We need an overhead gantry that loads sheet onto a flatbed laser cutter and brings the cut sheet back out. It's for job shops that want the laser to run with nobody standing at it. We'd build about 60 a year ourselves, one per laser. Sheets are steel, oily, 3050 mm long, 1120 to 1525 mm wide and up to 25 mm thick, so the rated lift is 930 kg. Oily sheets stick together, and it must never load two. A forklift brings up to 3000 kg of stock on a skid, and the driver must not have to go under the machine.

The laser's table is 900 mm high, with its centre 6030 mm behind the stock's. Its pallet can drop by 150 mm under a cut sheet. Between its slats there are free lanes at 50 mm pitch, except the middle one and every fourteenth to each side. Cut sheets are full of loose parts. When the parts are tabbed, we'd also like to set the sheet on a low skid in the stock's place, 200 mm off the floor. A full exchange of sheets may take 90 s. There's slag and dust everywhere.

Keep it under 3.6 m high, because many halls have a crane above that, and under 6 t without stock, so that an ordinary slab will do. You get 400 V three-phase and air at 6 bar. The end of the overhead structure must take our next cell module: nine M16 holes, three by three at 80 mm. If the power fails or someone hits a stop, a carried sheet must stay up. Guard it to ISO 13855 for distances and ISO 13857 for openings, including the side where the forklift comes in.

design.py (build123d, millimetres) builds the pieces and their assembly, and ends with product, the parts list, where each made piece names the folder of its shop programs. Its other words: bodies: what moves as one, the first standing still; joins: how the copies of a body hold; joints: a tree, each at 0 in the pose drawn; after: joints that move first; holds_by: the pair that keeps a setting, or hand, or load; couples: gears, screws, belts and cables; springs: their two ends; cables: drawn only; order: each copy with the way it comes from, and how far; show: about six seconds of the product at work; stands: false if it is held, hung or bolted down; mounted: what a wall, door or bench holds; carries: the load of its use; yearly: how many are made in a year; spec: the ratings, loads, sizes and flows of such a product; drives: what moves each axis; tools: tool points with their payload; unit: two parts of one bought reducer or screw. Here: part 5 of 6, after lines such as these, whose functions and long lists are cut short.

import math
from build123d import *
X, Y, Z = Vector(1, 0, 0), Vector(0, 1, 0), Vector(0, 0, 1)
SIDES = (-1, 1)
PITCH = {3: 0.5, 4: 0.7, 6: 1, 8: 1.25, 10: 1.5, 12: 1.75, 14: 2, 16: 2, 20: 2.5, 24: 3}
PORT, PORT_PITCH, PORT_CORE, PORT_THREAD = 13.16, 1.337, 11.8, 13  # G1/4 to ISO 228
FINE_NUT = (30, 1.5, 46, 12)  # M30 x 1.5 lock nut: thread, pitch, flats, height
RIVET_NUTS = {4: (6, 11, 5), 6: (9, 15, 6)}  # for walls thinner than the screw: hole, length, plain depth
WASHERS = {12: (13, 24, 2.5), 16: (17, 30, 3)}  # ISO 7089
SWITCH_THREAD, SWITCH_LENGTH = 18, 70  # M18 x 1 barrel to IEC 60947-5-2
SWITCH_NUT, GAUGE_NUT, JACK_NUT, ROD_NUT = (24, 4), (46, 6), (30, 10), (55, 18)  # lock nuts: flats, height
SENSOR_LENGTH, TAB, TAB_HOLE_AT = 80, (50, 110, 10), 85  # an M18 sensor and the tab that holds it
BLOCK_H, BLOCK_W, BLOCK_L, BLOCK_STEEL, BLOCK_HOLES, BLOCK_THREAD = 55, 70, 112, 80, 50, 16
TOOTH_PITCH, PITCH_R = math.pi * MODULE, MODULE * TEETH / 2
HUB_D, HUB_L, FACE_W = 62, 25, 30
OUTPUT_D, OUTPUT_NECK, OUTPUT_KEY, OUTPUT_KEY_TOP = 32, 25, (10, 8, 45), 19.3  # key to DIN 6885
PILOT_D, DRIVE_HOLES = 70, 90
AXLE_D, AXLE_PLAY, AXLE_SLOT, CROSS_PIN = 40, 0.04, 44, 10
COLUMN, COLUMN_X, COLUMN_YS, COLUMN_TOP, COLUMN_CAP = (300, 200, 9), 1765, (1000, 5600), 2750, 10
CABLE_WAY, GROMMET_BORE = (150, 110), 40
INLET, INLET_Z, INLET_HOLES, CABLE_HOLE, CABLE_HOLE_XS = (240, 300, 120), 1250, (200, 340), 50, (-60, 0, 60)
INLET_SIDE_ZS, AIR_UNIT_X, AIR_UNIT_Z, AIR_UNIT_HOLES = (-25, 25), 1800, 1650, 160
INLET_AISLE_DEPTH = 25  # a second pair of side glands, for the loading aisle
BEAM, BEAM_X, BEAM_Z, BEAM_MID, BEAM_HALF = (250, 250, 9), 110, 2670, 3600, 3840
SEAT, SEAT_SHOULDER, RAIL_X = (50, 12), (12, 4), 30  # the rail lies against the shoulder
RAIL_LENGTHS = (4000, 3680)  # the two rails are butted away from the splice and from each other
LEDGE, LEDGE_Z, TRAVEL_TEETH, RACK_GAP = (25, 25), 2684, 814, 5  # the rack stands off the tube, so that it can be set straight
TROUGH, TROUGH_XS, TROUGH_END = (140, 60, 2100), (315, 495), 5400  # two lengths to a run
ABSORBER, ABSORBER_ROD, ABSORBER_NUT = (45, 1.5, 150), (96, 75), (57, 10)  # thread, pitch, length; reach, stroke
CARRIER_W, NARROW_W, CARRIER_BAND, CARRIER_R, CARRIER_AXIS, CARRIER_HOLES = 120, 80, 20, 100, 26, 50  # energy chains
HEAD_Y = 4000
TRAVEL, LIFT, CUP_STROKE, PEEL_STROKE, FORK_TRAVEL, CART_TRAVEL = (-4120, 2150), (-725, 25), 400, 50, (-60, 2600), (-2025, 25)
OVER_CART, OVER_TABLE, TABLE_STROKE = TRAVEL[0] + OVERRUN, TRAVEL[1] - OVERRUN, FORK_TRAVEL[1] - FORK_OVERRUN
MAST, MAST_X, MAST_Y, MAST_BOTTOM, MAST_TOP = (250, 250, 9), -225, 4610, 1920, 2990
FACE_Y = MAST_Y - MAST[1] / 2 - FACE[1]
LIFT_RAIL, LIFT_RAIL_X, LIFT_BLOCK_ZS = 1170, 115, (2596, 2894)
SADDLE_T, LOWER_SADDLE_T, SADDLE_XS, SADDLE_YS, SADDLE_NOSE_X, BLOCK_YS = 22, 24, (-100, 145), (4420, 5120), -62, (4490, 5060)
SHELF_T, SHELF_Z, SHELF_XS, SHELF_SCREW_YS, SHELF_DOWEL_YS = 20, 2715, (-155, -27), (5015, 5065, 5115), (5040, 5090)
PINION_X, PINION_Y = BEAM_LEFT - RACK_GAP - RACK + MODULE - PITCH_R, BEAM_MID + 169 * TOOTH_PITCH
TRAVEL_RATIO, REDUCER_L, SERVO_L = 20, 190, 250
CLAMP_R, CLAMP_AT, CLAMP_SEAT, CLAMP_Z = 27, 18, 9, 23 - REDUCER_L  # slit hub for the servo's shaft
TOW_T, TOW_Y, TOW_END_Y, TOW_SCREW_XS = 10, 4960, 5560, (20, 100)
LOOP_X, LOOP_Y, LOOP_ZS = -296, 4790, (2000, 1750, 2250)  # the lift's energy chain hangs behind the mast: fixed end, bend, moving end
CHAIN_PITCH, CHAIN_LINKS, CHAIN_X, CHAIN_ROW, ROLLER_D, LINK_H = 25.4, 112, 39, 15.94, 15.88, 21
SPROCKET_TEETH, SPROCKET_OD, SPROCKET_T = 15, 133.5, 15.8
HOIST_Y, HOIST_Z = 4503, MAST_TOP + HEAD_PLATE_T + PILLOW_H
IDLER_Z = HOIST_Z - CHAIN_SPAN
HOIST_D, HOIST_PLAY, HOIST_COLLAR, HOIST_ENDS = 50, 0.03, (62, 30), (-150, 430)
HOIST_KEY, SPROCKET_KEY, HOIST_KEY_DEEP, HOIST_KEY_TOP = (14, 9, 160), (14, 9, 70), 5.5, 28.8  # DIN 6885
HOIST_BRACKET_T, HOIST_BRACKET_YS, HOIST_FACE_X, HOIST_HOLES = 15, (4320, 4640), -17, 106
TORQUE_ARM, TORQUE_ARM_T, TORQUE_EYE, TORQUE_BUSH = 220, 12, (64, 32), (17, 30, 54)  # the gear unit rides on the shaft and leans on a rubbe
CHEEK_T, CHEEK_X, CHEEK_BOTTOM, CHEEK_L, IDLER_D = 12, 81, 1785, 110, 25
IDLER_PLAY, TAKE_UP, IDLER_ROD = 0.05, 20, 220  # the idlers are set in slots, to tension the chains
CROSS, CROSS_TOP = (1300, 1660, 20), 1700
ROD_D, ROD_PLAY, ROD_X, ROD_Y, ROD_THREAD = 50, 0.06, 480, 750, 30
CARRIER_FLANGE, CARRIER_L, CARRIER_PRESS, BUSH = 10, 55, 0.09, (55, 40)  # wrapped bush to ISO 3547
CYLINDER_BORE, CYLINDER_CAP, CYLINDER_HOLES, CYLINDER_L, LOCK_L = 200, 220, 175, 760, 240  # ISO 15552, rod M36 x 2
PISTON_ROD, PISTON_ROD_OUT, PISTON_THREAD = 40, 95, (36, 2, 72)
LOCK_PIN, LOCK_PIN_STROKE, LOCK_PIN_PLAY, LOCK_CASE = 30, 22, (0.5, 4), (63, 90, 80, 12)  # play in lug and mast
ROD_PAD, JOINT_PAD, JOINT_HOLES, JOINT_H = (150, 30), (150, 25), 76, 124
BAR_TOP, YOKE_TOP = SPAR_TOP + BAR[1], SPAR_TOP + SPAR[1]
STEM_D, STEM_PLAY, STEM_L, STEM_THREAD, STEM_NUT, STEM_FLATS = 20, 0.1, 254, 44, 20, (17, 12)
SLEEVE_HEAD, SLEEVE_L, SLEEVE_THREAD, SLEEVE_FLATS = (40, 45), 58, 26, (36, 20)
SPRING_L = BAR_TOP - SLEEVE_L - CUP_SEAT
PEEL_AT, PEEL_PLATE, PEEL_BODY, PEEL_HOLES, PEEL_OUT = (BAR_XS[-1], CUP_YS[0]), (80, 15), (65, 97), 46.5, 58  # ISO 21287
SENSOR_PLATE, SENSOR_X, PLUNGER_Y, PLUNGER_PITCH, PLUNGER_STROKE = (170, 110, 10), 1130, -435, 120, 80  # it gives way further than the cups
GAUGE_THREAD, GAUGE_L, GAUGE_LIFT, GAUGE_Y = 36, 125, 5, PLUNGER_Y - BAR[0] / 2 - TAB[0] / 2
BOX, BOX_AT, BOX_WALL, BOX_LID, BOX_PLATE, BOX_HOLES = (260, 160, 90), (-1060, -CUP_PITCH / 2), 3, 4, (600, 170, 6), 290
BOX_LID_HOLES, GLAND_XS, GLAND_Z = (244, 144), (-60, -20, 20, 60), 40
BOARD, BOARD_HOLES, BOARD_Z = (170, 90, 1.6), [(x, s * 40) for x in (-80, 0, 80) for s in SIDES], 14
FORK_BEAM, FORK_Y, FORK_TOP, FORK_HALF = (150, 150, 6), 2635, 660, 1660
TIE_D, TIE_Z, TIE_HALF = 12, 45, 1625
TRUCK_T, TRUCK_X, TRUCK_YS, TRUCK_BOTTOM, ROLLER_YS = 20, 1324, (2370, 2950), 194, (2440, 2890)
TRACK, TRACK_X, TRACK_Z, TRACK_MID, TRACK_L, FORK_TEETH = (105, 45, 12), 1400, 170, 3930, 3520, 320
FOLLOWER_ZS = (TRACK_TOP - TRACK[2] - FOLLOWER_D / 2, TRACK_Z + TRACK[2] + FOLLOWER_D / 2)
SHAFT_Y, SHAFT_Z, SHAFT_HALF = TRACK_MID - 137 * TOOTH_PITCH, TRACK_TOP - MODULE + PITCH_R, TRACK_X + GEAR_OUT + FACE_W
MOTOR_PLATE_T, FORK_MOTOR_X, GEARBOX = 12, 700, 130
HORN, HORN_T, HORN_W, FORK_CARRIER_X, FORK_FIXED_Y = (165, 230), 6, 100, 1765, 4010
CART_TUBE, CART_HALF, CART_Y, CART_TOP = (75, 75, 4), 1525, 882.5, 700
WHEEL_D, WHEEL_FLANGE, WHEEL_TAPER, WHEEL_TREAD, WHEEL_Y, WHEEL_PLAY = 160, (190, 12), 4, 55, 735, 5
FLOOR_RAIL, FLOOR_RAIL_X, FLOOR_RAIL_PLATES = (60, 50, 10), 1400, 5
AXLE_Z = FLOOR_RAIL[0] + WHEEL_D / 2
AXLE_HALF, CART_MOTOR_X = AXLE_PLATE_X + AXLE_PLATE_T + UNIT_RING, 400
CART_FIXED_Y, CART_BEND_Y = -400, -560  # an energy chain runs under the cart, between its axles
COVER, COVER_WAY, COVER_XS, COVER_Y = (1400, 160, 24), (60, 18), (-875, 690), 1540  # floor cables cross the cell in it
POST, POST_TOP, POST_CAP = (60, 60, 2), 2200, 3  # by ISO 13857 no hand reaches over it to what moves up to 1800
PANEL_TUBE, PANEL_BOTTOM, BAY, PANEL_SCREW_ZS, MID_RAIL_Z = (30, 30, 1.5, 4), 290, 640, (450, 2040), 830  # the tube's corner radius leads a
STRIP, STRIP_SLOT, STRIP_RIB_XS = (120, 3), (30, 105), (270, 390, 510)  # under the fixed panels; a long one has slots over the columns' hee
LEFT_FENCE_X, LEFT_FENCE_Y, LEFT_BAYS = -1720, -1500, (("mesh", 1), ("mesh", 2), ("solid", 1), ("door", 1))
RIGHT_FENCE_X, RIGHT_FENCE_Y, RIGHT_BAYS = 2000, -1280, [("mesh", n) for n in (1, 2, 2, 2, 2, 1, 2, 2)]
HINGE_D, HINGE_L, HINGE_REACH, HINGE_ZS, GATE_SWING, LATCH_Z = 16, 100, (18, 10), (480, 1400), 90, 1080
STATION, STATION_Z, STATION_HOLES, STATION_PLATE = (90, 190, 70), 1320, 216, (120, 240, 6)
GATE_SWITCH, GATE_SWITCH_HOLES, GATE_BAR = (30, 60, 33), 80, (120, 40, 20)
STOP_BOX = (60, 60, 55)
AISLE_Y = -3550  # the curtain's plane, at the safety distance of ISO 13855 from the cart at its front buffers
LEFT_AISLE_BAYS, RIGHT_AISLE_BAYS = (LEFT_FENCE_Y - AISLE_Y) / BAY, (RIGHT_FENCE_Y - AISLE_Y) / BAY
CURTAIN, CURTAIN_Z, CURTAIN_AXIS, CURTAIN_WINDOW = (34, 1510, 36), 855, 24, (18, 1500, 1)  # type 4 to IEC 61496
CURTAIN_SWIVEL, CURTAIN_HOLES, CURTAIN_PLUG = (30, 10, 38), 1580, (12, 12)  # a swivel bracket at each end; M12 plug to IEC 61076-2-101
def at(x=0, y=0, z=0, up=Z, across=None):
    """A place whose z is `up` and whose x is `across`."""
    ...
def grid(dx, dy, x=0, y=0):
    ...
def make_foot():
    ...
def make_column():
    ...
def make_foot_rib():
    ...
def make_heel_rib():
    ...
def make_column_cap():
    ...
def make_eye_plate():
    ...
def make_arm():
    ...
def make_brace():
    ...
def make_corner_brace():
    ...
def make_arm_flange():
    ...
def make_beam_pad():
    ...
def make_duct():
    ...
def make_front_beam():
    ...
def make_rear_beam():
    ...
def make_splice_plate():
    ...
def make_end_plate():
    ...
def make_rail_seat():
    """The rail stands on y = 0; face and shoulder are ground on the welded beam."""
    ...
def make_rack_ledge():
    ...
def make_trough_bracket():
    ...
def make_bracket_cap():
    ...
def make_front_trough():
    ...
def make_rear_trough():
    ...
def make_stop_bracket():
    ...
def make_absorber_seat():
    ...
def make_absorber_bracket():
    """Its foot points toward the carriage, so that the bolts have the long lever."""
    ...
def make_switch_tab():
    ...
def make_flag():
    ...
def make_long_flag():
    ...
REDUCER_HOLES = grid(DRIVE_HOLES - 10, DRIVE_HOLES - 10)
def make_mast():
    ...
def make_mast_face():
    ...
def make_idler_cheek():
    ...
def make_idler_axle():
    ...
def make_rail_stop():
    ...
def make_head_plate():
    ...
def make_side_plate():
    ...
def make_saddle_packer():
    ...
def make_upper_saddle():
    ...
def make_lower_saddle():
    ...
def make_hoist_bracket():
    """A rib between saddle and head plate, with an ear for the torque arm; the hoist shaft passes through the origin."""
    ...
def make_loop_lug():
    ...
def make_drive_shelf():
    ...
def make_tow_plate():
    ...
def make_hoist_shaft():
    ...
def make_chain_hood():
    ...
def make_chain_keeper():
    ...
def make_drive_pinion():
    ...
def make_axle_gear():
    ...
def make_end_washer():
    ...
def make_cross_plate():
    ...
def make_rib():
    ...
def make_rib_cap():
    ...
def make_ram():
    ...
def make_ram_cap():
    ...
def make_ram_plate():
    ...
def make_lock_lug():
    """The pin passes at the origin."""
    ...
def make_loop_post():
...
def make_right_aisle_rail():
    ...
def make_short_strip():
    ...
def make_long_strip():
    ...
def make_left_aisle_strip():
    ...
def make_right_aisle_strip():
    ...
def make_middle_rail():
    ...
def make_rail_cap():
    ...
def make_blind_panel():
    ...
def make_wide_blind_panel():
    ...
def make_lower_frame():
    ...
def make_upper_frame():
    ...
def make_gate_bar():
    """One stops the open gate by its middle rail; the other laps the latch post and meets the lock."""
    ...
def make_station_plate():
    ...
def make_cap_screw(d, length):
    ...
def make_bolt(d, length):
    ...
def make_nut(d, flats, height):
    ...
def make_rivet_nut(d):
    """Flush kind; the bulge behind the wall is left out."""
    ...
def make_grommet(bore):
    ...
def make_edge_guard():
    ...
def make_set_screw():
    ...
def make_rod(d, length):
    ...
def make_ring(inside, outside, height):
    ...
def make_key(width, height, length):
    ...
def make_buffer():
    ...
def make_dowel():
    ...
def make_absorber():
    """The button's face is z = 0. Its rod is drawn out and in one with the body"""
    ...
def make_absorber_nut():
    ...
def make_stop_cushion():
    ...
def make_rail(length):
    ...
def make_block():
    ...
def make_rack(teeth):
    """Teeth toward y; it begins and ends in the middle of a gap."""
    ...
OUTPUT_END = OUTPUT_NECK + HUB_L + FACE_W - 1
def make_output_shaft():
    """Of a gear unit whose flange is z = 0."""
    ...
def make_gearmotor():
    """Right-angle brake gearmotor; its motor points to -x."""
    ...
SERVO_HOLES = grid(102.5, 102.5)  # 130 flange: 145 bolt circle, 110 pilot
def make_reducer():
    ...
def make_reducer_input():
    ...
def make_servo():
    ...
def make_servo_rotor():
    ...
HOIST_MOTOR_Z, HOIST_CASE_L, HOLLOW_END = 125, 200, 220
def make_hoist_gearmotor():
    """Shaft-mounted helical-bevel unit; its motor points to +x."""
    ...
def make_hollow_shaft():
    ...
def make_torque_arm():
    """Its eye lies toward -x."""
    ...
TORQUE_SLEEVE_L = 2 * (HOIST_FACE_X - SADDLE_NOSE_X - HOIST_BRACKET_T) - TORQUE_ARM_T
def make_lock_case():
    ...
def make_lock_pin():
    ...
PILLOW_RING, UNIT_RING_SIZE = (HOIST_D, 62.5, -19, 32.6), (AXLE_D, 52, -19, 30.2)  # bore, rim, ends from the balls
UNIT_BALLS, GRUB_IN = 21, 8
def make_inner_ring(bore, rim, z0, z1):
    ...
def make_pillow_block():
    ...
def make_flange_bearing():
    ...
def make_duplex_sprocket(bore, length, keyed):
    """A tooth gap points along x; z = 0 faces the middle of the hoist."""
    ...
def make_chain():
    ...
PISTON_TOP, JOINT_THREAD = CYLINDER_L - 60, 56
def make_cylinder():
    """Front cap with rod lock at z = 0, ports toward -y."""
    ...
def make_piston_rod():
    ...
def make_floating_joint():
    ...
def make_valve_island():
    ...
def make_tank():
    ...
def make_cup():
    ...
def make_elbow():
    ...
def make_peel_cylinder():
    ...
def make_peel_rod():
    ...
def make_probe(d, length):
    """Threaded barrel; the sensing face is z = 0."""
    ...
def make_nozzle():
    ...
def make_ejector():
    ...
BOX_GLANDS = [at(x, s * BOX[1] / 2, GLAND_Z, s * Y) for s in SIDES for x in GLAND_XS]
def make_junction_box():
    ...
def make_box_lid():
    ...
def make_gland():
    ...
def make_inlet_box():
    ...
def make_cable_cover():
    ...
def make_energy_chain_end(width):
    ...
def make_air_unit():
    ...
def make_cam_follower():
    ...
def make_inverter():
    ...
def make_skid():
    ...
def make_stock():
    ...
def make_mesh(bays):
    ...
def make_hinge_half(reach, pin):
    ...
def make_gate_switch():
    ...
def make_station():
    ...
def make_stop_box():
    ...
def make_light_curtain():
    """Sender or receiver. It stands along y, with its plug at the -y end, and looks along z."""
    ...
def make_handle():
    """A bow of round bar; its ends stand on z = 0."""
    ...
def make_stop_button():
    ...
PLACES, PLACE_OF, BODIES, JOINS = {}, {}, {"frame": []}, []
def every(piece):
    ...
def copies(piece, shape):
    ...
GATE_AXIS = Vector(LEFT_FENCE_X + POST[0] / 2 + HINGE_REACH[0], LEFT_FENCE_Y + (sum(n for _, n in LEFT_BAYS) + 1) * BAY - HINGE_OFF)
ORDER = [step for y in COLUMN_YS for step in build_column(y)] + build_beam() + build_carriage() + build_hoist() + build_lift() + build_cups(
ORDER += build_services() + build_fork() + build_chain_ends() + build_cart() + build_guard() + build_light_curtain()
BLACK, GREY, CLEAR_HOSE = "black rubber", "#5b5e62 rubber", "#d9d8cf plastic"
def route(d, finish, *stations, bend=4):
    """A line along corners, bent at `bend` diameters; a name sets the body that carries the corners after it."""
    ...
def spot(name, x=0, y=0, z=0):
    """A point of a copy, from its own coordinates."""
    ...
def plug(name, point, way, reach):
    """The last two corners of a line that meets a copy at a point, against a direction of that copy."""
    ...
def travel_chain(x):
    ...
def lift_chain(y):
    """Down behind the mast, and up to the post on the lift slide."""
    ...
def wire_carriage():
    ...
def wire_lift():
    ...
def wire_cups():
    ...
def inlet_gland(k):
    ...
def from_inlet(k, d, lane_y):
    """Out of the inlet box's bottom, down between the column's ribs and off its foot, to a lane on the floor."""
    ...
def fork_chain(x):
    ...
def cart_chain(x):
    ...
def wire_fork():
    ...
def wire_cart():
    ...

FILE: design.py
def wire_guard():
    lock, station, lane = spot("Gate switch-1", 0, -GATE_SWITCH[1] / 2, 20), spot("Control station-1", 25, -STATION[1] / 2, 35), LEFT_FENCE_X + 115
    route(8, GREY, *from_inlet(3, 8, COVER_Y + 2), (lane, COVER_Y + 2, 4), (lane, lock.Y - 60, 4), (lane, lock.Y, 150), (lock.X, lock.Y, 400), lock)
    route(8, GREY, *from_inlet(2, 8, COVER_Y + 16), (lane + 15, COVER_Y + 16, 4), (lane + 15, station.Y - 50, 4), (station.X, station.Y - 50, 4), (station.X, station.Y, 150), station)
    level, bottom = PANEL_BOTTOM + 50, -STOP_BOX[1] / 2
    for z, name, depth in zip(INLET_SIDE_ZS, ("Stop box-2", "Stop box-3"), (35, 20)):  # along the fence's lower rails
        gland, end = spot("Inlet box-1", -INLET[0] / 2 - 20, z, INLET[2] / 2), spot(name, 0, bottom, depth)
        route(7, GREY, "frame", gland, (end.X, gland.Y, gland.Z), (end.X, gland.Y, level), (end.X, end.Y, level), end)
    start, end = spot("Stop box-3", -18, bottom, 20), spot("Stop box-1", 0, bottom, 20)
    route(7, GREY, "frame", start, (start.X, start.Y, level), (start.X, end.Y, level), (end.X, end.Y, level), end)
    route(5, GREY, "frame", spot("Air unit-1", 0, -30, 74), spot("Inlet box-1", COLUMN_X - AIR_UNIT_X, INLET[1] / 2, 74))


def draw_energy_chains():
    """The two bands of links of each energy chain; its cables lie between them."""
    for s in SIDES:
        x = TROUGH_XS[1] + s * (CARRIER_W / 2 - 2)
        route(CARRIER_BAND, "black plastic", *travel_chain(x), (x, TOW_END_Y, CARRIER_HIGH))
        x = FORK_CARRIER_X + s * (CARRIER_W / 2 - 2)
        route(CARRIER_BAND, "black plastic", "frame", (x, FORK_FIXED_Y, CARRIER_AXIS), *fork_chain(x)[:-1], (x, FORK_Y, fork_chain(x)[-1][2]), bend=6)
        x, y = CART_CARRIER_X + s * (NARROW_W / 2 - 2), LOOP_Y + s * (NARROW_W / 2 - 2)
        route(CARRIER_BAND, "black plastic", "frame", (x, CART_FIXED_Y, CARRIER_AXIS), *cart_chain(x), (x, CART_Y, CARRIER_AXIS + 2 * CARRIER_R), bend=5)
        route(CARRIER_BAND, "black plastic", "carriage", (LOOP_X, y, LOOP_ZS[0]), *lift_chain(y), (LOOP_X + 2 * CARRIER_R, y, LOOP_ZS[2]), bend=5)


def wire_aisle():
    """Tied along the fences' lower rails, so that no cable crosses the aisle's floor."""
    def into_curtain(name):
        low, port = plug(name, (0, -CURTAIN[1] / 2 - CURTAIN_SWIVEL[1] - CURTAIN_PLUG[1], CURTAIN_AXIS), -Y, 45)
        return (low.X, low.Y + 120, level), low + Y * 120, low, port

    level, off = PANEL_BOTTOM + 50, POST[0] / 2 + CURTAIN_AXIS
    lane, between = COVER_Y - 7, inlet_gland(3).X - 7.5  # past the foot's anchor and through the floor covers, between the gate's cable and the cart's
    _, gland, below, *across = from_inlet(6, 5, lane)
    x, y = LEFT_FENCE_X + off, LEFT_FENCE_Y - off
    route(5, GREY, "frame", gland, below, (between, gland.Y + 25, below[2]), *((between, *corner[1:]) for corner in across),
          (x, lane, 2.5), (x, lane, level), (x, y, level), (x - BAY, y, level), *into_curtain("Light curtain sender-1"))
    station, outside, under = spot("Control station-2", 25, -STATION[1] / 2, 35), RIGHT_FENCE_X + POST[0] / 2 + 10, PANEL_BOTTOM - STRIP[0] - 20
    x, y = RIGHT_FENCE_X - POST[0] / 2 - 10, AISLE_Y + 200
    into_station = (x, y, level), (x, y, under), (outside, y, under), (outside, station.Y, under), (station.X, station.Y, 2 * under), station
    for z, d, end in zip(INLET_SIDE_ZS, (6, 8), (into_curtain("Light curtain receiver-1"), into_station)):
        gland, x = spot("Inlet box-1", -INLET[0] / 2 - 20, z, INLET_AISLE_DEPTH), end[0][0]
        route(d, GREY, "frame", gland, (x, gland.Y, gland.Z), (x, gland.Y, level), *end)


CARRIER_LOW, CARRIER_HIGH = (spot(name, z=CARRIER_AXIS).Z for name in every("Energy chain end")[:2])
wire_carriage()
wire_lift()
wire_cups()
wire_fork()
wire_cart()
wire_guard()
draw_energy_chains()
wire_aisle()


# ---------------------------------------------------------------- product

def thread(d, start, end, male=False, pitch=None):
    return {"male": male, "d": d, "pitch": pitch or PITCH[d], "from": list(start), "to": list(end)}


def tapped(d, points, z0, z1):
    return [thread(d, (x, y, z0), (x, y, z1)) for x, y in points]


def made(material, finish, *names, **more):
    return {name: {"folder": name.lower().replace(" ", "_"), "material": material, "finish": finish, **more} for name in names}


def unit(name, material, finish, grams, **more):
    return {"bought": name, "material": material, "finish": finish, "grams": grams, **more}


def hinge(name, carrier, spot, axis):
    return {"name": name, "type": "hinge", "on": carrier, "moves": name, "at": list(spot), "axis": list(axis)}


def slide(name, carrier, body, spot, axis, run):
    return {"name": name, "type": "slide", "on": carrier, "moves": body, "at": list(spot), "axis": list(axis), "range": list(run)}


def per_mm(radius):
    return math.degrees(1 / radius)


CHARCOAL, PALE = "#34373d paint", "#c4c5bf paint"
PLATE, SECTION = "mild steel S235", "structural steel S355"
TRAVEL_GUIDE, LIFT_GUIDE = (f"profile rail and carriage 35, standard, {length} long, 49.5 kN" for length in (f"in matched lengths {2 * BEAM_HALF}", LIFT_RAIL))
REDUCER = f"planetary reducer {TRAVEL_RATIO}:1, 260 N m, shaft 32, input flange 130 with clamping hub 22"
SERVO = "servo motor 400 V 1.5 kW, 7.2 N m, 130 flange, holding brake and absolute encoder"
HOIST_MOTOR = "brake motor 400 V 3.7 kW with shaft-mounted helical-bevel gearbox 60:1, hollow shaft 50, encoder and geared limit switch"
FORK_MOTOR = "brake motor 400 V 0.75 kW with right-angle gearbox 40:1, shaft 32, encoder"
CART_MOTOR = "brake motor 400 V 0.4 kW with right-angle gearbox 100:1, shaft 32, geared limit switch"
CYLINDER = "ISO 15552 air cylinder 200 x 400 with rod lock and two reed switches, 18 kN at 6 bar"
PEEL_CYLINDER = "short-stroke air cylinder ISO 21287, bore 50, stroke 50, long rod with M10 inside, 1178 N at 6 bar"
PILLOW, FLANGE_UNIT = "pillow block UCP210, shaft 50", "flanged bearing unit UCF208, shaft 40"
ENCLOSURE, WELD_HINGE = "die-cast enclosure 260 x 160 x 90, IP65, with lid gasket", "weld-on bullet hinge 16 x 100"
CONTROL_STATION = "control station with emergency stop 2 NC, reset and start, 24 V"
CURTAIN_UNIT = "safety light curtain, type 4, PL e, field 1500, resolution 30, range 10 m, 20 ms, 24 V, M12 plug, with swivel brackets"
STOP_UNIT, TORQUE_UNIT = "emergency stop box 2 NC, 24 V", "torque arm of the hoist's gear unit, with rubber bush"
LOCK_UNIT = "single-acting air cylinder with locking pin 30, sprung out, bore 50, stroke 22, 600 N at 6 bar, with a switch for each end"
OUTPUT_THREAD = [thread(12, (0, 0, OUTPUT_END), (0, 0, OUTPUT_END - 28))]
BLOCK_THREADS = tapped(8, grid(BLOCK_HOLES, BLOCK_HOLES), BLOCK_H, BLOCK_H - BLOCK_THREAD)
GEARMOTOR_THREADS = tapped(10, grid(DRIVE_HOLES, DRIVE_HOLES), 0, -20)


def grub_thread(bore, rim, z):
    return [thread(8, (0, rim / 2, z), (0, bore / 2, z))]


def barrel_thread(d, pitch, length):
    return [thread(d, (0, 0, 0), (0, 0, length - 10), True, pitch)]


PIECES = {
    **made(SECTION, CHARCOAL, "Column", "Arm", "Brace", "Corner brace", "Front beam", "Rear beam", "Trough bracket", "Mast", "Ram", "Rib", "Boss", "Spar", "Yoke", "Middle yoke", "Cup bar", "Sensor bar",
           "Fork beam", "Tine", "Track", "Sleeper", "Floor rail", "Cart rail", "Cart side", "Cart rung", "Cart leg", "Middle leg", "Cart sill", "Bearer", "Stop bracket", "Cart stop", "Absorber bracket"),
    **made(PLATE, CHARCOAL, "Foot", "Foot rib", "Heel rib", "Column cap", "Eye plate", "Arm flange", "Beam pad", "Splice plate", "Rack ledge", "Bracket cap", "Flag", "Long flag", "Absorber seat", "Switch tab",
           "Mast face", "Idler cheek", "Rail stop", "Head plate", "Side plate", "Upper saddle", "Lower saddle", "Hoist bracket", "Drive shelf", "Tow plate", "Loop lug", "Lock lug", "Loop post",
           "Cross plate", "Rib cap", "Ram cap", "Ram plate", "Chain anchor", "Web", "Web cover", "Spar cap", "Bar cap", "Joint pad", "Peel plate", "Sensor plate", "Rod pad", "Box plate",
           "Fork cap", "Heel comb", "Front comb", "Tie lug", "Truck", "Fork motor plate", "Fork steady", "Chain horn", "Stop pad", "Floor plate", "Stop plate",
           "Cart cap", "Bearer cap", "Bearer clip", "Axle plate", "Claw", "Cart motor plate", "Cart steady"),
    **made(PLATE, "bright steel", "End plate", "Rail seat", "Saddle packer"),
    **made("steel DC01", CHARCOAL, "Duct", "Front trough", "Rear trough", "Rack hood"),
    **made("steel DC01", PALE, "Blind panel", "Wide blind panel", "Lower frame", "Upper frame"),
    **made("steel DC01", "#6a6d70 paint", "Chain hood"),
    **made(PLATE, PALE, "Post", "Corner post", "Latch post", "Gate post", "Stop post", "Post foot", "Post cap", "Stile", "Short rail", "Long rail", "Middle rail", "Rail cap", "Gate bar", "Station plate"),
    **made("steel C45", "blackened steel", "Hoist shaft", "Idler axle", "Chain keeper", "Wheel", "Bush carrier", "Rod collar"),
    **made("steel C45", "steel", "Fork shaft", "Front axle", "Rear axle"),
    **made(PLATE, "blackened steel", "End washer"),
    **made("alloy steel 42CrMo4", "blackened steel", "Drive pinion", "Axle gear"),
    **made("hardened shaft steel", "chrome", "Guide rod"),
    **made("stainless steel 303", "stainless steel", "Cup stem", "Peel stem", "Plunger stem"),
    **made("brass C360", "nickel", "Stem sleeve", threads=[thread(FINE_NUT[0], (0, 0, -SLEEVE_L), (0, 0, SLEEVE_THREAD - SLEEVE_L), True, FINE_NUT[1])]),
    **made("stainless steel 304", "stainless steel", "Stem spring", "Plunger spring"),
    **made("FR4", "green plastic", "Head board"),
    **made(PLATE, PALE, "Sender post", "Receiver post", "Left aisle rail", "Right aisle rail", "Short strip", "Long strip", "Left aisle strip", "Right aisle strip"),
    **{name: {"bought": "ISO4762 " + name.split()[1]} for name in PLACES if name.startswith("Screw ")},
    **{name: {"bought": "ISO4017 " + name.split()[1]} for name in PLACES if name.startswith("Bolt ")},
    "Set screw": {"bought": "ISO4026 M8x6"},
    "Stem nut": unit("self-locking nut DIN 985 M20 x 1.5", "steel", "zinc steel", 45, threads=[thread(STEM_D, (0, 0, 0), (0, 0, STEM_NUT), pitch=FINE_NUT[1])]),
    **{f"Washer M{d}": {"bought": f"ISO7089 M{d}"} for d in WASHERS},
    **{f"Rivet nut M{d}": unit(f"flush blind rivet nut M{d}, grip 2 to 5", "steel", "zinc steel", d - 3, threads=[thread(d, (0, 0, -plain), (0, 0, -length))]) for d, (_, length, plain) in RIVET_NUTS.items()},
    "Grommet": unit("rubber grommet for a 50 hole in a 9 wall", "rubber", "black rubber", 14),
    "Blanking plug": unit("closed rubber grommet for a 50 hole in a 9 wall", "rubber", "black rubber", 36),
    "Edge guard": unit("rubber edge strip for 10 plate, 410 long", "rubber", "black rubber", 45),
    "Idler rod": {"bought": f"ROD M12x{IDLER_ROD}"},
    "Jack nut": {"bought": "ISO4035 M20"},
    "Switch nut": unit("sensor lock nut M18 x 1", "brass", "nickel", 8, threads=[thread(SWITCH_THREAD, (0, 0, 0), (0, 0, SWITCH_NUT[1]), pitch=1)]),
    "Gauge nut": unit("sensor lock nut M36 x 1.5", "brass", "nickel", 40, threads=[thread(GAUGE_THREAD, (0, 0, 0), (0, 0, GAUGE_NUT[1]), pitch=1.5)]),
    "Nut M12": {"bought": "ISO4032 M12"},
    "Tie rod": {"bought": f"ROD M12x{2 * TIE_HALF}"},
    "Fine nut": unit("hexagon lock nut M30 x 1.5", "steel", "zinc steel", 85, threads=[thread(FINE_NUT[0], (0, 0, 0), (0, 0, FINE_NUT[3]), pitch=FINE_NUT[1])]),
    "Spring pin": unit("spring pin ISO 8752 10 x 60", "spring steel", "blackened steel", 22),
    "Nut M6": {"bought": "ISO4032 M6"},
    "Energy chain end": unit(f"end bracket of an energy chain {CARRIER_W} wide, radius {CARRIER_R}, with strain relief", "PA6-GF30", "black plastic", 65),
    "Narrow chain end": unit(f"end bracket of an energy chain {NARROW_W} wide, radius {CARRIER_R}, with strain relief", "PA6-GF30", "black plastic", 55),
    "Cable cover": unit("floor cable bridge 160 x 24, 1400 long", "PVC", "black plastic", 3400),
    "Dowel": unit("dowel pin ISO 8734 10 x 40, hardened", "steel", "ground steel", 24),
    "Rod nut": unit("piston rod lock nut ISO 8675 M36 x 2", "steel", "zinc steel", 210, threads=[thread(PISTON_THREAD[0], (0, 0, 0), (0, 0, ROD_NUT[1]), pitch=PISTON_THREAD[1])]),

    "Shock absorber": unit("hydraulic shock absorber M45 x 1.5, stroke 75, 1100 J", "steel", "blackened steel", 1800,
                           threads=[thread(ABSORBER[0], (0, 0, ABSORBER_ROD[0]), (0, 0, ABSORBER_ROD[0] + ABSORBER[2]), True, ABSORBER[1])]),
    "Absorber nut": unit("slotted lock nut M45 x 1.5", "steel", "blackened steel", 70, threads=[thread(ABSORBER[0], (0, 0, 0), (0, 0, ABSORBER_NUT[1]), pitch=ABSORBER[1])]),
    "Stop cushion": unit("polyurethane stop pad 56 x 40 x 10, 90 Shore A", "polyurethane rubber", "black rubber", 27),
    "Output key": unit("parallel key DIN 6885 A 10 x 8 x 45", "steel C45", "steel", 27),
    "Hoist key": unit("parallel key DIN 6885 A 14 x 9 x 160", "steel C45", "steel", 155),
    "Sprocket key": unit("parallel key DIN 6885 A 14 x 9 x 70", "steel C45", "steel", 66),
    "Buffer": unit("rubber buffer 50 x 30 with stud M10", "rubber", "black rubber", 110, threads=[thread(10, (0, 0, 0), (0, 0, -10), True)]),
    "Travel rail": unit(TRAVEL_GUIDE, "bearing steel", "ground steel", 25200),
    "Short travel rail": unit(TRAVEL_GUIDE, "bearing steel", "ground steel", 23200),
    "Travel block": unit(TRAVEL_GUIDE, "bearing steel", "ground steel", 1450, threads=BLOCK_THREADS),
    "Lift rail": unit(LIFT_GUIDE, "bearing steel", "ground steel", 7370),
    "Lift block": unit(LIFT_GUIDE, "bearing steel", "ground steel", 1450, threads=BLOCK_THREADS),
    "Travel rack": unit(f"hardened rack, module 3, 29 x 29, {TRAVEL_TEETH} teeth in butted lengths", "steel C45", "steel", 44000),  # each run is drawn as one bar
    "Fork rack": unit(f"hardened rack, module 3, 29 x 29, {FORK_TEETH} teeth in butted lengths", "steel C45", "steel", 17300),
    "Reducer": unit(REDUCER, "aluminium", "aluminium", 6200, threads=tapped(10, REDUCER_HOLES, 0, -20) + tapped(8, SERVO_HOLES, -REDUCER_L, 18 - REDUCER_L)),
    "Reducer input": unit(REDUCER, "steel", "steel", 1100, threads=[thread(6, (CLAMP_AT, -0.75, CLAMP_Z), (CLAMP_AT, -16, CLAMP_Z))]),
    "Reducer output": unit(REDUCER, "steel", "steel", 2200, threads=OUTPUT_THREAD),
    "Servo": unit(SERVO, "aluminium", "#55585c paint", 8200),
    "Servo rotor": unit(SERVO, "steel", "steel", 2800),
    "Hoist gearmotor": unit(HOIST_MOTOR, "cast iron", "#55585c paint", 84000, threads=tapped(12, grid(HOIST_HOLES, HOIST_HOLES), 0, 24)),
    "Torque arm": unit(TORQUE_UNIT, "steel", "#55585c paint", 4000),
    "Torque bush": unit(TORQUE_UNIT, "rubber", "black rubber", 60),
    "Torque sleeve": unit(TORQUE_UNIT, "steel", "zinc steel", 180),
    "Lock case": unit(LOCK_UNIT, "steel", "blackened steel", 1600),
    "Lock pin": unit(LOCK_UNIT, "hardened steel", "ground steel", 600),
    "Hoist gearmotor shaft": unit(HOIST_MOTOR, "steel", "steel", 8000, threads=grub_thread(HOIST_D, 70, HOLLOW_END - 9)),
    "Fork gearmotor": unit(FORK_MOTOR, "aluminium", "#55585c paint", 19000, threads=GEARMOTOR_THREADS),
    "Fork gearmotor shaft": unit(FORK_MOTOR, "steel", "steel", 2200, threads=OUTPUT_THREAD),
    "Cart gearmotor": unit(CART_MOTOR, "aluminium", "#55585c paint", 16000, threads=GEARMOTOR_THREADS),
    "Cart gearmotor shaft": unit(CART_MOTOR, "steel", "steel", 2200, threads=OUTPUT_THREAD),
    "Pillow block": unit(PILLOW, "cast iron", "green paint", 2450),
    "Pillow block ring": unit(PILLOW, "bearing steel", "bright steel", 350, threads=grub_thread(*PILLOW_RING[:2], PILLOW_RING[3] - GRUB_IN)),
    "Flange bearing": unit(FLANGE_UNIT, "cast iron", "green paint", 1600),
    "Flange bearing ring": unit(FLANGE_UNIT, "bearing steel", "bright steel", 280, threads=grub_thread(*UNIT_RING_SIZE[:2], UNIT_RING_SIZE[3] - GRUB_IN)),
    "Hoist sprocket": unit("duplex sprocket 16B-2, 15 teeth, hardened, bore 50, keyway 14", "steel C45", "steel", 3900),
    "Idler sprocket": unit("duplex idler sprocket 16B-2, 15 teeth, hardened, with plain bearing 25", "steel C45", "steel", 4700),
    "Chain": unit(f"roller chain 16B-2, duplex, {CHAIN_LINKS} pitches, 106 kN", "steel", "steel", 15200),
    "Rod bush": unit("wrapped composite bush 50 x 55 x 40", "mild steel strip with sintered bronze and PTFE lining", "tin-plated steel", 124),
    "Cylinder": unit(CYLINDER, "aluminium", "#c9c8bd paint", 48000, threads=tapped(16, grid(CYLINDER_HOLES, CYLINDER_HOLES), 0, 28)),
    "Cylinder rod": unit(CYLINDER, "steel", "chrome", 12000, threads=[thread(PISTON_THREAD[0], (0, 0, -PISTON_ROD_OUT), (0, 0, -PISTON_ROD_OUT - PISTON_THREAD[2]), True, PISTON_THREAD[1])]),
    "Floating joint": unit("floating rod coupling M36 x 2 with flange", "steel", "blackened steel", 4800, threads=[thread(PISTON_THREAD[0], (0, 0, JOINT_H), (0, 0, JOINT_H - JOINT_THREAD), pitch=PISTON_THREAD[1])]),
    "Air reservoir": unit("air reservoir 24 l, 10 bar, upright, with inlet check valve, safety valve and drain", "steel", CHARCOAL, 11000),
    "Lift valves": unit("solenoid valve island 24 V with bus node, a 5/3 closed-centre valve with a 0.2 bar regulator on its lowering side and two 3/2 valves, 2 W, G1/2, one open outlet", "aluminium", "aluminium", 1500),
    "Head valves": unit("solenoid valve island 24 V with a 5/3 valve behind a 3 bar regulator and a 2/2 valve, 2 W, G1/4, three open outlets", "aluminium", "aluminium", 1200),
    "Cup": unit("vacuum suction cup 125 mm, flat, ribbed, G1/4 male, 860 N at -80 kPa", "nitrile rubber", "#9a9a94 rubber", 230, threads=[thread(PORT, (0, 0, 0), (0, 0, 9.5), True, PORT_PITCH)]),
    "Elbow": unit("push-in elbow G1/4, 8 mm tube", "brass", "nickel", 22, threads=[thread(PORT, (0, 0, 0), (0, 0, -7), True, PORT_PITCH)]),
    "Peel cylinder": unit(PEEL_CYLINDER, "aluminium", "aluminium", 695),
    "Peel cylinder rod": unit(PEEL_CYLINDER, "stainless steel", "stainless steel", 133, threads=[thread(10, (0, 0, -PEEL_OUT), (0, 0, 16 - PEEL_OUT))]),
    "Limit switch": unit("inductive proximity switch M18 x 1, 24 V, NC, 8 mm range", "brass", "nickel", 60, threads=barrel_thread(SWITCH_THREAD, 1, SWITCH_LENGTH)),
    "Sheet feeler": unit("inductive proximity sensor M18 x 1, 24 V, NO, 8 mm range", "brass", "nickel", 70, threads=barrel_thread(SWITCH_THREAD, 1, SENSOR_LENGTH)),
    "Cart switch": unit("inductive proximity sensor M18 x 1, 24 V, NO, 20 mm range", "brass", "nickel", 70, threads=barrel_thread(SWITCH_THREAD, 1, SENSOR_LENGTH)),
    "Thickness gauge": unit("double sheet sensor M36 x 1.5, 24 V", "stainless steel", "stainless steel", 450, threads=barrel_thread(GAUGE_THREAD, 1.5, GAUGE_L)),
    "Air nozzle": unit("flat air jet nozzle G1/4", "aluminium", "aluminium", 40, threads=[thread(PORT, (0, 0, 0), (0, 0, 22), True, PORT_PITCH)]),
    "Ejector": unit("vacuum ejector 24 V 2 W, normally open, -90 kPa, with automatic blow-off, filter, check valve, vacuum switch at -80 kPa and seven ports with self-closing flow valves", "aluminium", "#44474b paint", 1100),
    "Junction box": unit(ENCLOSURE, "aluminium", CHARCOAL, 1250, threads=tapped(4, grid(*BOX_LID_HOLES), BOX[2], BOX[2] - 14) + tapped(3, BOARD_HOLES, BOARD_Z, BOARD_Z - 9)
                         + [thread(16, p.position, (p * at(0, 0, -BOX_WALL)).position, pitch=1.5) for p in BOX_GLANDS]),
    "Junction box lid": unit(ENCLOSURE, "aluminium", CHARCOAL, 450),
    "Gland": unit("brass cable gland M16 x 1.5", "brass", "nickel", 20, threads=[thread(16, (0, 0, 0), (0, 0, -8), True, 1.5)]),
    "Inlet box": unit("terminal box 240 x 300 with three 24-pole heavy-duty sockets, 400 V 16 A, earth stud", "steel", PALE, 4200),
    "Air unit": unit("air service unit G1/2: shut-off valve, filter, regulator, pressure switch", "aluminium", "aluminium", 1500),
    "Cam follower": unit("cam follower 80 with adjustable axial roller, sealed, stud M30 x 1.5", "bearing steel", "bright steel", 1600, threads=[thread(FINE_NUT[0], (0, 0, -TRUCK_T), (0, 0, -36), True, FINE_NUT[1])]),  # its rollers turn; drawn as one piece
    "Fork inverter": unit("field inverter 400 V 0.75 kW, IP65, with brake output and safe torque off", "aluminium", "#c9c8bd paint", 4500),
    "Skid": unit("steel mill's skid 3050 x 1120", "pine", "pine", 35000, prop=True),
    "Sheet stack": unit("stack of steel sheets 3050 x 1120", "steel", "#dfe1e2 paint", 1072000, prop=True),
    "Narrow mesh": unit("welded wire mesh 30 x 30 x 3, 560 x 1890", "mild steel", PALE, 3950),
    "Wide mesh": unit("welded wire mesh 30 x 30 x 3, 1200 x 1890", "mild steel", PALE, 8390),
    "Left aisle mesh": unit("welded wire mesh 30 x 30 x 3, 1970 x 1890", "mild steel", PALE, 13810),
    "Right aisle mesh": unit("welded wire mesh 30 x 30 x 3, 2190 x 1890", "mild steel", PALE, 15310),
    "Light curtain sender": unit(f"sender of a {CURTAIN_UNIT}", "aluminium", "yellow paint", 1500),
    "Light curtain receiver": unit(f"receiver of a {CURTAIN_UNIT}, two OSSD outputs", "aluminium", "yellow paint", 1500),
    "Hinge pin half": unit(WELD_HINGE, "mild steel", PALE, 120),
    "Hinge socket half": unit(WELD_HINGE, "mild steel", PALE, 70),
    "Gate switch": unit("guard lock switch with holding magnet, 24 V, two channels", "PA6", "black plastic", 220),
    "Control station": unit(CONTROL_STATION, "ABS", "black plastic", 380),
    "Stop legend": unit(CONTROL_STATION, "ABS", "yellow plastic", 5),
    "Stop button": unit(CONTROL_STATION, "PA6", "red plastic", 25),
    "Stop box": unit(STOP_UNIT, "ABS", "yellow plastic", 130),
    "Box button": unit(STOP_UNIT, "PA6", "red plastic", 25),
    "Handle": unit("weld-on bow handle, bar 10, 120 x 45", "mild steel", PALE, 120),
}

if __name__ == "__main__":
    assembly = Compound(children=[
        *copies("Foot", make_foot()),  # Foot
        *copies("Column", make_column()),  # Column
        *copies("Foot rib", make_foot_rib()),  # Foot rib
        *copies("Heel rib", make_heel_rib()),  # Heel rib
        *copies("Column cap", make_column_cap()),  # Column cap
        *copies("Eye plate", make_eye_plate()),  # Eye plate
        *copies("Arm", make_arm()),  # Arm
        *copies("Corner brace", make_corner_brace()),  # Corner brace
        *copies("Brace", make_brace()),  # Brace
        *copies("Arm flange", make_arm_flange()),  # Arm flange
        *copies("Switch tab", make_switch_tab()),  # Switch tab
        *copies("Bolt M20x60", make_bolt(20, 60)),  # Bolt M20x60
        *copies("Grommet", make_grommet(GROMMET_BORE)),  # Grommet
        *copies("Edge guard", make_edge_guard()),  # Edge guard
        *copies("Jack nut", make_nut(20, *JACK_NUT)),  # Jack nut
        *copies("Blanking plug", make_grommet(0)),  # Blanking plug
        *copies("Front beam", make_front_beam()),  # Front beam
        *copies("Rear beam", make_rear_beam()),  # Rear beam
        *copies("Splice plate", make_splice_plate()),  # Splice plate
        *copies("End plate", make_end_plate()),  # End plate
        *copies("Rail seat", make_rail_seat()),  # Rail seat
        *copies("Rack ledge", make_rack_ledge()),  # Rack ledge
        *copies("Beam pad", make_beam_pad()),  # Beam pad
        *copies("Trough bracket", make_trough_bracket()),  # Trough bracket
        *copies("Bracket cap", make_bracket_cap()),  # Bracket cap
        *copies("Long flag", make_long_flag()),  # Long flag
        *copies("Absorber seat", make_absorber_seat()),  # Absorber seat
        *copies("Bolt M20x45", make_bolt(20, 45)),  # Bolt M20x45
        *copies("Travel rail", make_rail(RAIL_LENGTHS[0])),  # Travel rail
        *copies("Short travel rail", make_rail(RAIL_LENGTHS[1])),  # Short travel rail
        *copies("Screw M8x25", make_cap_screw(8, 25)),  # Screw M8x25
        *copies("Travel rack", make_rack(TRAVEL_TEETH)),  # Travel rack
        *copies("Screw M8x30", make_cap_screw(8, 30)),  # Screw M8x30
        *copies("Travel block", make_block()),  # Travel block
        *copies("Mast", make_mast()),  # Mast
        *copies("Mast face", make_mast_face()),  # Mast face
        *copies("Idler cheek", make_idler_cheek()),  # Idler cheek
        *copies("Side plate", make_side_plate()),  # Side plate
        *copies("Upper saddle", make_upper_saddle()),  # Upper saddle
        *copies("Head plate", make_head_plate()),  # Head plate
        *copies("Hoist bracket", make_hoist_bracket()),  # Hoist bracket
        *copies("Loop lug", make_loop_lug()),  # Loop lug
        *copies("Saddle packer", make_saddle_packer()),  # Saddle packer
        *copies("Screw M8x35", make_cap_screw(8, 35)),  # Screw M8x35
        *copies("Lower saddle", make_lower_saddle()),  # Lower saddle
        *copies("Screw M12x45", make_cap_screw(12, 45)),  # Screw M12x45
        *copies("Limit switch", make_probe(SWITCH_THREAD, SWITCH_LENGTH)),  # Limit switch
        *copies("Switch nut", make_nut(SWITCH_THREAD, *SWITCH_NUT)),  # Switch nut
        *copies("Tow plate", make_tow_plate()),  # Tow plate
        *copies("Screw M10x30", make_cap_screw(10, 30)),  # Screw M10x30
        *copies("Drive shelf", make_drive_shelf()),  # Drive shelf
        *copies("Reducer", make_reducer()),  # Reducer
        *copies("Reducer output", make_output_shaft()),  # Reducer output
        *copies("Reducer input", make_reducer_input()),  # Reducer input
        *copies("Servo", make_servo()),  # Servo
        *copies("Servo rotor", make_servo_rotor()),  # Servo rotor
        *copies("Screw M10x35", make_cap_screw(10, 35)),  # Screw M10x35
        *copies("Output key", make_key(*OUTPUT_KEY)),  # Output key
        *copies("Drive pinion", make_drive_pinion()),  # Drive pinion
        *copies("End washer", make_end_washer()),  # End washer
        *copies("Screw M12x30", make_cap_screw(12, 30)),  # Screw M12x30
        *copies("Screw M6x20", make_cap_screw(6, 20)),  # Screw M6x20
        *copies("Washer M12", make_ring(*WASHERS[12])),  # Washer M12
        *copies("Screw M12x40", make_cap_screw(12, 40)),  # Screw M12x40
        *copies("Dowel", make_dowel()),  # Dowel
        *copies("Absorber bracket", make_absorber_bracket()),  # Absorber bracket
        *copies("Bolt M16x35", make_bolt(16, 35)),  # Bolt M16x35
        *copies("Shock absorber", make_absorber()),  # Shock absorber
        *copies("Absorber nut", make_absorber_nut()),  # Absorber nut
        *copies("Stop bracket", make_stop_bracket()),  # Stop bracket
        *copies("Buffer", make_buffer()),  # Buffer
        *copies("Lift rail", make_rail(LIFT_RAIL)),  # Lift rail
        *copies("Lift block", make_block()),  # Lift block
        *copies("Rail stop", make_rail_stop()),  # Rail stop
        *copies("Stop cushion", make_stop_cushion()),  # Stop cushion
        *copies("Screw M12x55", make_cap_screw(12, 55)),  # Screw M12x55
        *copies("Hoist shaft", make_hoist_shaft()),  # Hoist shaft
        *copies("Sprocket key", make_key(*SPROCKET_KEY)),  # Sprocket key
        *copies("Hoist key", make_key(*HOIST_KEY)),  # Hoist key
        *copies("Hoist sprocket", make_duplex_sprocket(HOIST_D, LIFT_RAIL_X + PILLOW_RING[2] - HOIST_COLLAR[1] / 2, True)),  # Hoist sprocket
        *copies("Pillow block", make_pillow_block()),  # Pillow block
        *copies("Pillow block ring", make_inner_ring(*PILLOW_RING)),  # Pillow block ring
        *copies("Set screw", make_set_screw()),  # Set screw
        *copies("Washer M16", make_ring(*WASHERS[16])),  # Washer M16
        *copies("Bolt M16x40", make_bolt(16, 40)),  # Bolt M16x40
        *copies("Hoist gearmotor", make_hoist_gearmotor()),  # Hoist gearmotor
        *copies("Hoist gearmotor shaft", make_hollow_shaft()),  # Hoist gearmotor shaft
        *copies("Torque arm", make_torque_arm()),  # Torque arm
        *copies("Torque bush", make_ring(*TORQUE_BUSH[1:], TORQUE_EYE[1])),  # Torque bush
        *copies("Torque sleeve", make_ring(*TORQUE_BUSH[:2], TORQUE_SLEEVE_L)),  # Torque sleeve
        *copies("Bolt M16x70", make_bolt(16, 70)),  # Bolt M16x70
        *copies("Idler axle", make_idler_axle()),  # Idler axle
        *copies("Idler sprocket", make_duplex_sprocket(IDLER_D, CHEEK_X - 0.3, False)),  # Idler sprocket
        *copies("Idler rod", make_rod(12, IDLER_ROD)),  # Idler rod
        *copies("Nut M12", make_nut(12, 18, 10.8)),  # Nut M12
        *copies("Chain keeper", make_chain_keeper()),  # Chain keeper
        *copies("Chain", make_chain()),  # Chain
        *copies("Chain hood", make_chain_hood()),  # Chain hood
        *copies("Screw M6x12", make_cap_screw(6, 12)),  # Screw M6x12
        *copies("Cross plate", make_cross_plate()),  # Cross plate
        *copies("Rib", make_rib()),  # Rib
        *copies("Rib cap", make_rib_cap()),  # Rib cap
        *copies("Boss", make_boss()),  # Boss
        *copies("Ram", make_ram()),  # Ram
        *copies("Ram cap", make_ram_cap()),  # Ram cap
        *copies("Ram plate", make_ram_plate()),  # Ram plate
        *copies("Web", make_web()),  # Web
        *copies("Web cover", make_web_cover()),  # Web cover
        *copies("Chain anchor", make_chain_anchor()),  # Chain anchor
        *copies("Lock lug", make_lock_lug()),  # Lock lug
        *copies("Loop post", make_loop_post()),  # Loop post
        *copies("Lock case", make_lock_case()),  # Lock case
        *copies("Lock pin", make_lock_pin()),  # Lock pin
        *copies("Bush carrier", make_bush_carrier()),  # Bush carrier
        *copies("Rod bush", make_ring(ROD_D + ROD_PLAY, *BUSH)),  # Rod bush
        *copies("Cylinder", make_cylinder()),  # Cylinder
        *copies("Cylinder rod", make_piston_rod()),  # Cylinder rod
        *copies("Rod nut", make_nut(PISTON_THREAD[0], *ROD_NUT)),  # Rod nut
        *copies("Screw M16x40", make_cap_screw(16, 40)),  # Screw M16x40
        *copies("Air reservoir", make_tank()),  # Air reservoir
        *copies("Lift valves", make_valve_island()),  # Lift valves
        *copies("Screw M10x20", make_cap_screw(10, 20)),  # Screw M10x20
        *copies("Screw M6x16", make_cap_screw(6, 16)),  # Screw M6x16
        *copies("Spar", make_spar()),  # Spar
        *copies("Yoke", make_yoke()),  # Yoke
        *copies("Middle yoke", make_middle_yoke()),  # Middle yoke
        *copies("Cup bar", make_cup_bar()),  # Cup bar
        *copies("Spar cap", make_spar_cap()),  # Spar cap
        *copies("Bar cap", make_bar_cap()),  # Bar cap
        *copies("Rod pad", make_rod_pad()),  # Rod pad
        *copies("Joint pad", make_joint_pad()),  # Joint pad
        *copies("Box plate", make_box_plate()),  # Box plate
        *copies("Peel plate", make_peel_plate()),  # Peel plate
        *copies("Sensor bar", make_sensor_bar()),  # Sensor bar
        *copies("Sensor plate", make_sensor_plate()),  # Sensor plate
        *copies("Rivet nut M6", make_rivet_nut(6)),  # Rivet nut M6
        *copies("Stem sleeve", make_stem_sleeve()),  # Stem sleeve
        *copies("Fine nut", make_nut(FINE_NUT[0], *FINE_NUT[2:])),  # Fine nut
        *copies("Cup stem", make_cup_stem()),  # Cup stem
        *copies("Stem nut", make_nut(STEM_D, 30, STEM_NUT)),  # Stem nut
        *copies("Stem spring", make_stem_spring()),  # Stem spring
        *copies("Cup", make_cup()),  # Cup
        *copies("Elbow", make_elbow()),  # Elbow
        *copies("Peel cylinder", make_peel_cylinder()),  # Peel cylinder
        *copies("Peel cylinder rod", make_peel_rod()),  # Peel cylinder rod
        *copies("Screw M6x110", make_cap_screw(6, 110)),  # Screw M6x110
        *copies("Peel stem", make_peel_stem()),  # Peel stem
        *copies("Plunger stem", make_plunger_stem()),  # Plunger stem
        *copies("Plunger spring", make_plunger_spring()),  # Plunger spring
        *copies("Screw M10x25", make_cap_screw(10, 25)),  # Screw M10x25
        *copies("Sheet feeler", make_probe(SWITCH_THREAD, SENSOR_LENGTH)),  # Sheet feeler
        *copies("Thickness gauge", make_probe(GAUGE_THREAD, GAUGE_L)),  # Thickness gauge
        *copies("Gauge nut", make_nut(GAUGE_THREAD, *GAUGE_NUT)),  # Gauge nut
        *copies("Air nozzle", make_nozzle()),  # Air nozzle
        *copies("Ejector", make_ejector()),  # Ejector
        *copies("Head valves", make_valve_island()),  # Head valves
        *copies("Junction box", make_junction_box()),  # Junction box
        *copies("Gland", make_gland()),  # Gland
        *copies("Head board", make_head_board()),  # Head board
        *copies("Screw M3x8", make_cap_screw(3, 8)),  # Screw M3x8
        *copies("Junction box lid", make_box_lid()),  # Junction box lid
        *copies("Screw M4x12", make_cap_screw(4, 12)),  # Screw M4x12
        *copies("Floating joint", make_floating_joint()),  # Floating joint
        *copies("Screw M12x35", make_cap_screw(12, 35)),  # Screw M12x35
        *copies("Guide rod", make_guide_rod()),  # Guide rod
        *copies("Rod collar", make_rod_collar()),  # Rod collar
        *copies("Screw M16x60", make_cap_screw(16, 60)),  # Screw M16x60
        *copies("Bolt M16x45", make_bolt(16, 45)),  # Bolt M16x45
        *copies("Front trough", make_front_trough()),  # Front trough
        *copies("Rear trough", make_rear_trough()),  # Rear trough
        *copies("Duct", make_duct()),  # Duct
        *copies("Screw M6x10", make_cap_screw(6, 10)),  # Screw M6x10
        *copies("Inlet box", make_inlet_box()),  # Inlet box
        *copies("Air unit", make_air_unit()),  # Air unit
        *copies("Cart switch", make_probe(SWITCH_THREAD, SENSOR_LENGTH)),  # Cart switch
        *copies("Cable cover", make_cable_cover()),  # Cable cover
        *copies("Sleeper", make_sleeper()),  # Sleeper
        *copies("Floor plate", make_floor_plate()),  # Floor plate
        *copies("Track", make_track()),  # Track
        *copies("Flag", make_flag()),  # Flag
        *copies("Stop pad", make_stop_pad()),  # Stop pad
        *copies("Fork rack", make_rack(FORK_TEETH)),  # Fork rack
        *copies("Rack hood", make_rack_hood()),  # Rack hood
        *copies("Fork beam", make_fork_beam()),  # Fork beam
        *copies("Fork cap", make_fork_cap()),  # Fork cap
        *copies("Chain horn", make_chain_horn()),  # Chain horn
        *copies("Heel comb", make_heel_comb()),  # Heel comb
        *copies("Front comb", make_front_comb()),  # Front comb
        *copies("Tie lug", make_tie_lug()),  # Tie lug
        *copies("Truck", make_truck()),  # Truck
        *copies("Fork motor plate", make_fork_motor_plate()),  # Fork motor plate
        *copies("Fork steady", make_fork_steady()),  # Fork steady
        *copies("Cam follower", make_cam_follower()),  # Cam follower
        *copies("Fork shaft", make_fork_shaft()),  # Fork shaft
        *copies("Axle gear", make_axle_gear()),  # Axle gear
        *copies("Spring pin", make_rod(CROSS_PIN, HUB_D - 2)),  # Spring pin
        *copies("Flange bearing", make_flange_bearing()),  # Flange bearing
        *copies("Flange bearing ring", make_inner_ring(*UNIT_RING_SIZE)),  # Flange bearing ring
        *copies("Bolt M14x30", make_bolt(14, 30)),  # Bolt M14x30
        *copies("Fork gearmotor", make_gearmotor()),  # Fork gearmotor
        *copies("Fork gearmotor shaft", make_output_shaft()),  # Fork gearmotor shaft
        *copies("Fork inverter", make_inverter()),  # Fork inverter
        *copies("Tine", make_tine()),  # Tine
        *copies("Tie rod", make_rod(TIE_D, 2 * TIE_HALF)),  # Tie rod
        *copies("Energy chain end", make_energy_chain_end(CARRIER_W)),  # Energy chain end
        *copies("Narrow chain end", make_energy_chain_end(NARROW_W)),  # Narrow chain end
        *copies("Bolt M6x10", make_bolt(6, 10)),  # Bolt M6x10
        *copies("Nut M6", make_nut(6, 10, 5.2)),  # Nut M6
        *copies("Cart rail", make_cart_rail()),  # Cart rail
        *copies("Cart side", make_cart_side()),  # Cart side
        *copies("Cart rung", make_cart_rung()),  # Cart rung
        *copies("Cart cap", make_cart_cap()),  # Cart cap
        *copies("Cart leg", make_cart_leg()),  # Cart leg
        *copies("Middle leg", make_middle_leg()),  # Middle leg
        *copies("Cart sill", make_cart_sill()),  # Cart sill
        *copies("Axle plate", make_axle_plate()),  # Axle plate
        *copies("Claw", make_claw()),  # Claw
        *copies("Cart steady", make_cart_steady()),  # Cart steady
        *copies("Cart motor plate", make_cart_motor_plate()),  # Cart motor plate
        *copies("Front axle", make_front_axle()),  # Front axle
        *copies("Wheel", make_wheel()),  # Wheel
        *copies("Rear axle", make_rear_axle()),  # Rear axle
        *copies("Cart gearmotor", make_gearmotor()),  # Cart gearmotor
        *copies("Cart gearmotor shaft", make_output_shaft()),  # Cart gearmotor shaft
        *copies("Bearer", make_bearer()),  # Bearer
        *copies("Bearer cap", make_bearer_cap()),  # Bearer cap
        *copies("Bearer clip", make_bearer_clip()),  # Bearer clip
        *copies("Skid", make_skid()),  # Skid
        *copies("Sheet stack", make_stock()),  # Sheet stack
        *copies("Floor rail", make_floor_rail()),  # Floor rail
        *copies("Stop plate", make_stop_plate()),  # Stop plate
        *copies("Cart stop", make_cart_stop()),  # Cart stop
        *copies("Post foot", make_post_foot()),  # Post foot
        *copies("Corner post", make_corner_post()),  # Corner post
        *copies("Post cap", make_post_cap()),  # Post cap
        *copies("Post", make_post()),  # Post
        *copies("Short rail", make_short_rail()),  # Short rail
        *copies("Stile", make_stile()),  # Stile
        *copies("Narrow mesh", make_mesh(1)),  # Narrow mesh
        *copies("Long rail", make_long_rail()),  # Long rail
        *copies("Wide mesh", make_mesh(2)),  # Wide mesh
        *copies("Blind panel", make_blind_panel()),  # Blind panel
        *copies("Wide blind panel", make_wide_blind_panel()),  # Wide blind panel
        *copies("Lower frame", make_lower_frame()),  # Lower frame
        *copies("Upper frame", make_upper_frame()),  # Upper frame
        *copies("Stop post", make_stop_post()),  # Stop post
        *copies("Stop box", make_stop_box()),  # Stop box
        *copies("Box button", make_stop_button()),  # Box button
        *copies("Latch post", make_latch_post()),  # Latch post
        *copies("Middle rail", make_middle_rail()),  # Middle rail
        *copies("Gate switch", make_gate_switch()),  # Gate switch
        *copies("Rivet nut M4", make_rivet_nut(4)),  # Rivet nut M4
        *copies("Screw M4x16", make_cap_screw(4, 16)),  # Screw M4x16
        *copies("Gate post", make_gate_post()),  # Gate post
        *copies("Hinge pin half", make_hinge_half(HINGE_REACH[0], True)),  # Hinge pin half
        *copies("Gate bar", make_gate_bar()),  # Gate bar
        *copies("Station plate", make_station_plate()),  # Station plate
        *copies("Control station", make_station()),  # Control station
        *copies("Stop legend", make_ring(28, 64, 1.5)),  # Stop legend
        *copies("Stop button", make_stop_button()),  # Stop button
        *copies("Rail cap", make_rail_cap()),  # Rail cap
        *copies("Hinge socket half", make_hinge_half(HINGE_REACH[1], False)),  # Hinge socket half
        *copies("Handle", make_handle()),  # Handle
        *copies("Bolt M6x80", make_bolt(6, 80)),  # Bolt M6x80
        *copies("Sender post", make_sender_post()),  # Sender post
        *copies("Receiver post", make_receiver_post()),  # Receiver post
        *copies("Left aisle rail", make_left_aisle_rail()),  # Left aisle rail
        *copies("Right aisle rail", make_right_aisle_rail()),  # Right aisle rail
        *copies("Short strip", make_short_strip()),  # Short strip
        *copies("Long strip", make_long_strip()),  # Long strip
        *copies("Left aisle strip", make_left_aisle_strip()),  # Left aisle strip
        *copies("Right aisle strip", make_right_aisle_strip()),  # Right aisle strip
        *copies("Left aisle mesh", make_mesh(LEFT_AISLE_BAYS)),  # Left aisle mesh
        *copies("Right aisle mesh", make_mesh(RIGHT_AISLE_BAYS)),  # Right aisle mesh
        *copies("Light curtain sender", make_light_curtain()),  # Light curtain sender
        *copies("Light curtain receiver", make_light_curtain()),  # Light curtain receiver
    ])

product = {
    "name": "Sheet loading gantry for a flatbed laser cutter",
    "yearly": 60,
    "pieces": PIECES,
    "bodies": BODIES,
    "joins": JOINS,  # the screws in shaft ends, rod ends and bearing collars are set with threadlocker

    "joints": [  # each "after" is an interlock of the controller; the head may also go down wherever else the way is free
        {**slide("travel", "frame", "carriage", (RAIL_X, BLOCK_YS[0], BEAM_Z), Y, TRAVEL), "after": {"gate": -GATE_SWING}},
        hinge("travel pinion", "carriage", (PINION_X, PINION_Y, SHELF_Z), Z),
        hinge("travel rotor", "carriage", (PINION_X, PINION_Y, SHELF_Z + REDUCER_L), Z),
        {**slide("lift", "carriage", "lift", (MAST_X, FACE_Y, LIFT_BLOCK_ZS[0]), Z, LIFT), "after": {"fork": TABLE_STROKE, "lock pin": LOCK_PIN_STROKE}},
        slide("lock pin", "lift", "lock pin", spot("Lock pin-1"), X, (0, LOCK_PIN_STROKE)),
        hinge("hoist shaft", "carriage", (MAST_X, HOIST_Y, HOIST_Z), X),
        hinge("left idler", "carriage", (MAST_X - CHAIN_X, HOIST_Y, IDLER_Z), X),
        hinge("right idler", "carriage", (MAST_X + CHAIN_X, HOIST_Y, IDLER_Z), X),
        {**slide("cup slide", "lift", "cups", (0, HEAD_Y, CROSS_TOP), Z, (-CUP_STROKE, 0)), "after": {"fork": TABLE_STROKE}},
        slide("plunger", "cups", "plunger", (SENSOR_X, HEAD_Y + PLUNGER_Y, BAR_TOP), Z, (0, PLUNGER_STROKE)),
        slide("peel", "cups", "peel", (PEEL_AT[0], HEAD_Y + PEEL_AT[1], BAR_TOP), Z, (0, PEEL_STROKE)),
        {**slide("fork", "frame", "fork", (0, FORK_Y, FOLLOWER_ZS[1]), Y, FORK_TRAVEL), "after": {"gate": -GATE_SWING}},
        hinge("fork shaft", "fork", (0, SHAFT_Y, SHAFT_Z), X),
        hinge("fork pinion", "fork", (FORK_MOTOR_X, SHAFT_Y - 2 * PITCH_R, SHAFT_Z), X),
        slide("cart", "frame", "cart", (0, 0, FLOOR_RAIL[0]), Y, CART_TRAVEL),
        hinge("front axle", "cart", (0, -WHEEL_Y, AXLE_Z), X),
        hinge("rear axle", "cart", (0, WHEEL_Y, AXLE_Z), X),
        hinge("cart pinion", "cart", (CART_MOTOR_X, WHEEL_Y - 2 * PITCH_R, AXLE_Z), X),
        {**hinge("gate", "frame", GATE_AXIS + Z * HINGE_ZS[0], Z), "range": [-GATE_SWING, 0], "holds_by": "hand"},
    ],
    "springs": [{"copy": name, "from": ["plunger", list(spot(name))], "to": ["cups", list(spot(name, z=SPRING_L))]} for name in every("Plunger spring")],
    "couples": [  # the chain anchors are clamped to the chains' straight runs, and the front axle rolls along freely
        {"follows": "travel pinion", "drive": "travel", "ratio": -per_mm(PITCH_R), "between": ["Drive pinion-1", "Travel rack-1"]},
        {"follows": "travel rotor", "drive": "travel pinion", "ratio": TRAVEL_RATIO, "between": ["Reducer input-1", "Reducer output-1"], "unit": True},
        {"follows": "hoist shaft", "drive": "lift", "ratio": -360 / SPROCKET_TEETH / CHAIN_PITCH, "between": ["Hoist sprocket-1", "Chain anchor-1"], "belt": "Chain-1"},
        {"follows": "hoist shaft", "drive": "lift", "ratio": -360 / SPROCKET_TEETH / CHAIN_PITCH, "between": ["Hoist sprocket-2", "Chain anchor-2"], "belt": "Chain-2"},
        {"follows": "left idler", "drive": "hoist shaft", "between": ["Idler sprocket-1", "Hoist sprocket-1"], "belt": "Chain-1"},
        {"follows": "right idler", "drive": "hoist shaft", "between": ["Idler sprocket-2", "Hoist sprocket-2"], "belt": "Chain-2"},
        {"follows": "fork shaft", "drive": "fork", "ratio": -per_mm(PITCH_R), "between": ["Axle gear-3", "Fork rack-2"]},
        {"follows": "fork pinion", "drive": "fork shaft", "ratio": -1, "between": ["Drive pinion-2", "Axle gear-1"]},
        {"follows": "rear axle", "drive": "cart", "ratio": -per_mm(WHEEL_D / 2), "between": ["Wheel-3", "Floor rail-1"], "friction": True},
        {"follows": "cart pinion", "drive": "rear axle", "ratio": -1, "between": ["Drive pinion-3", "Axle gear-4"]},
    ],
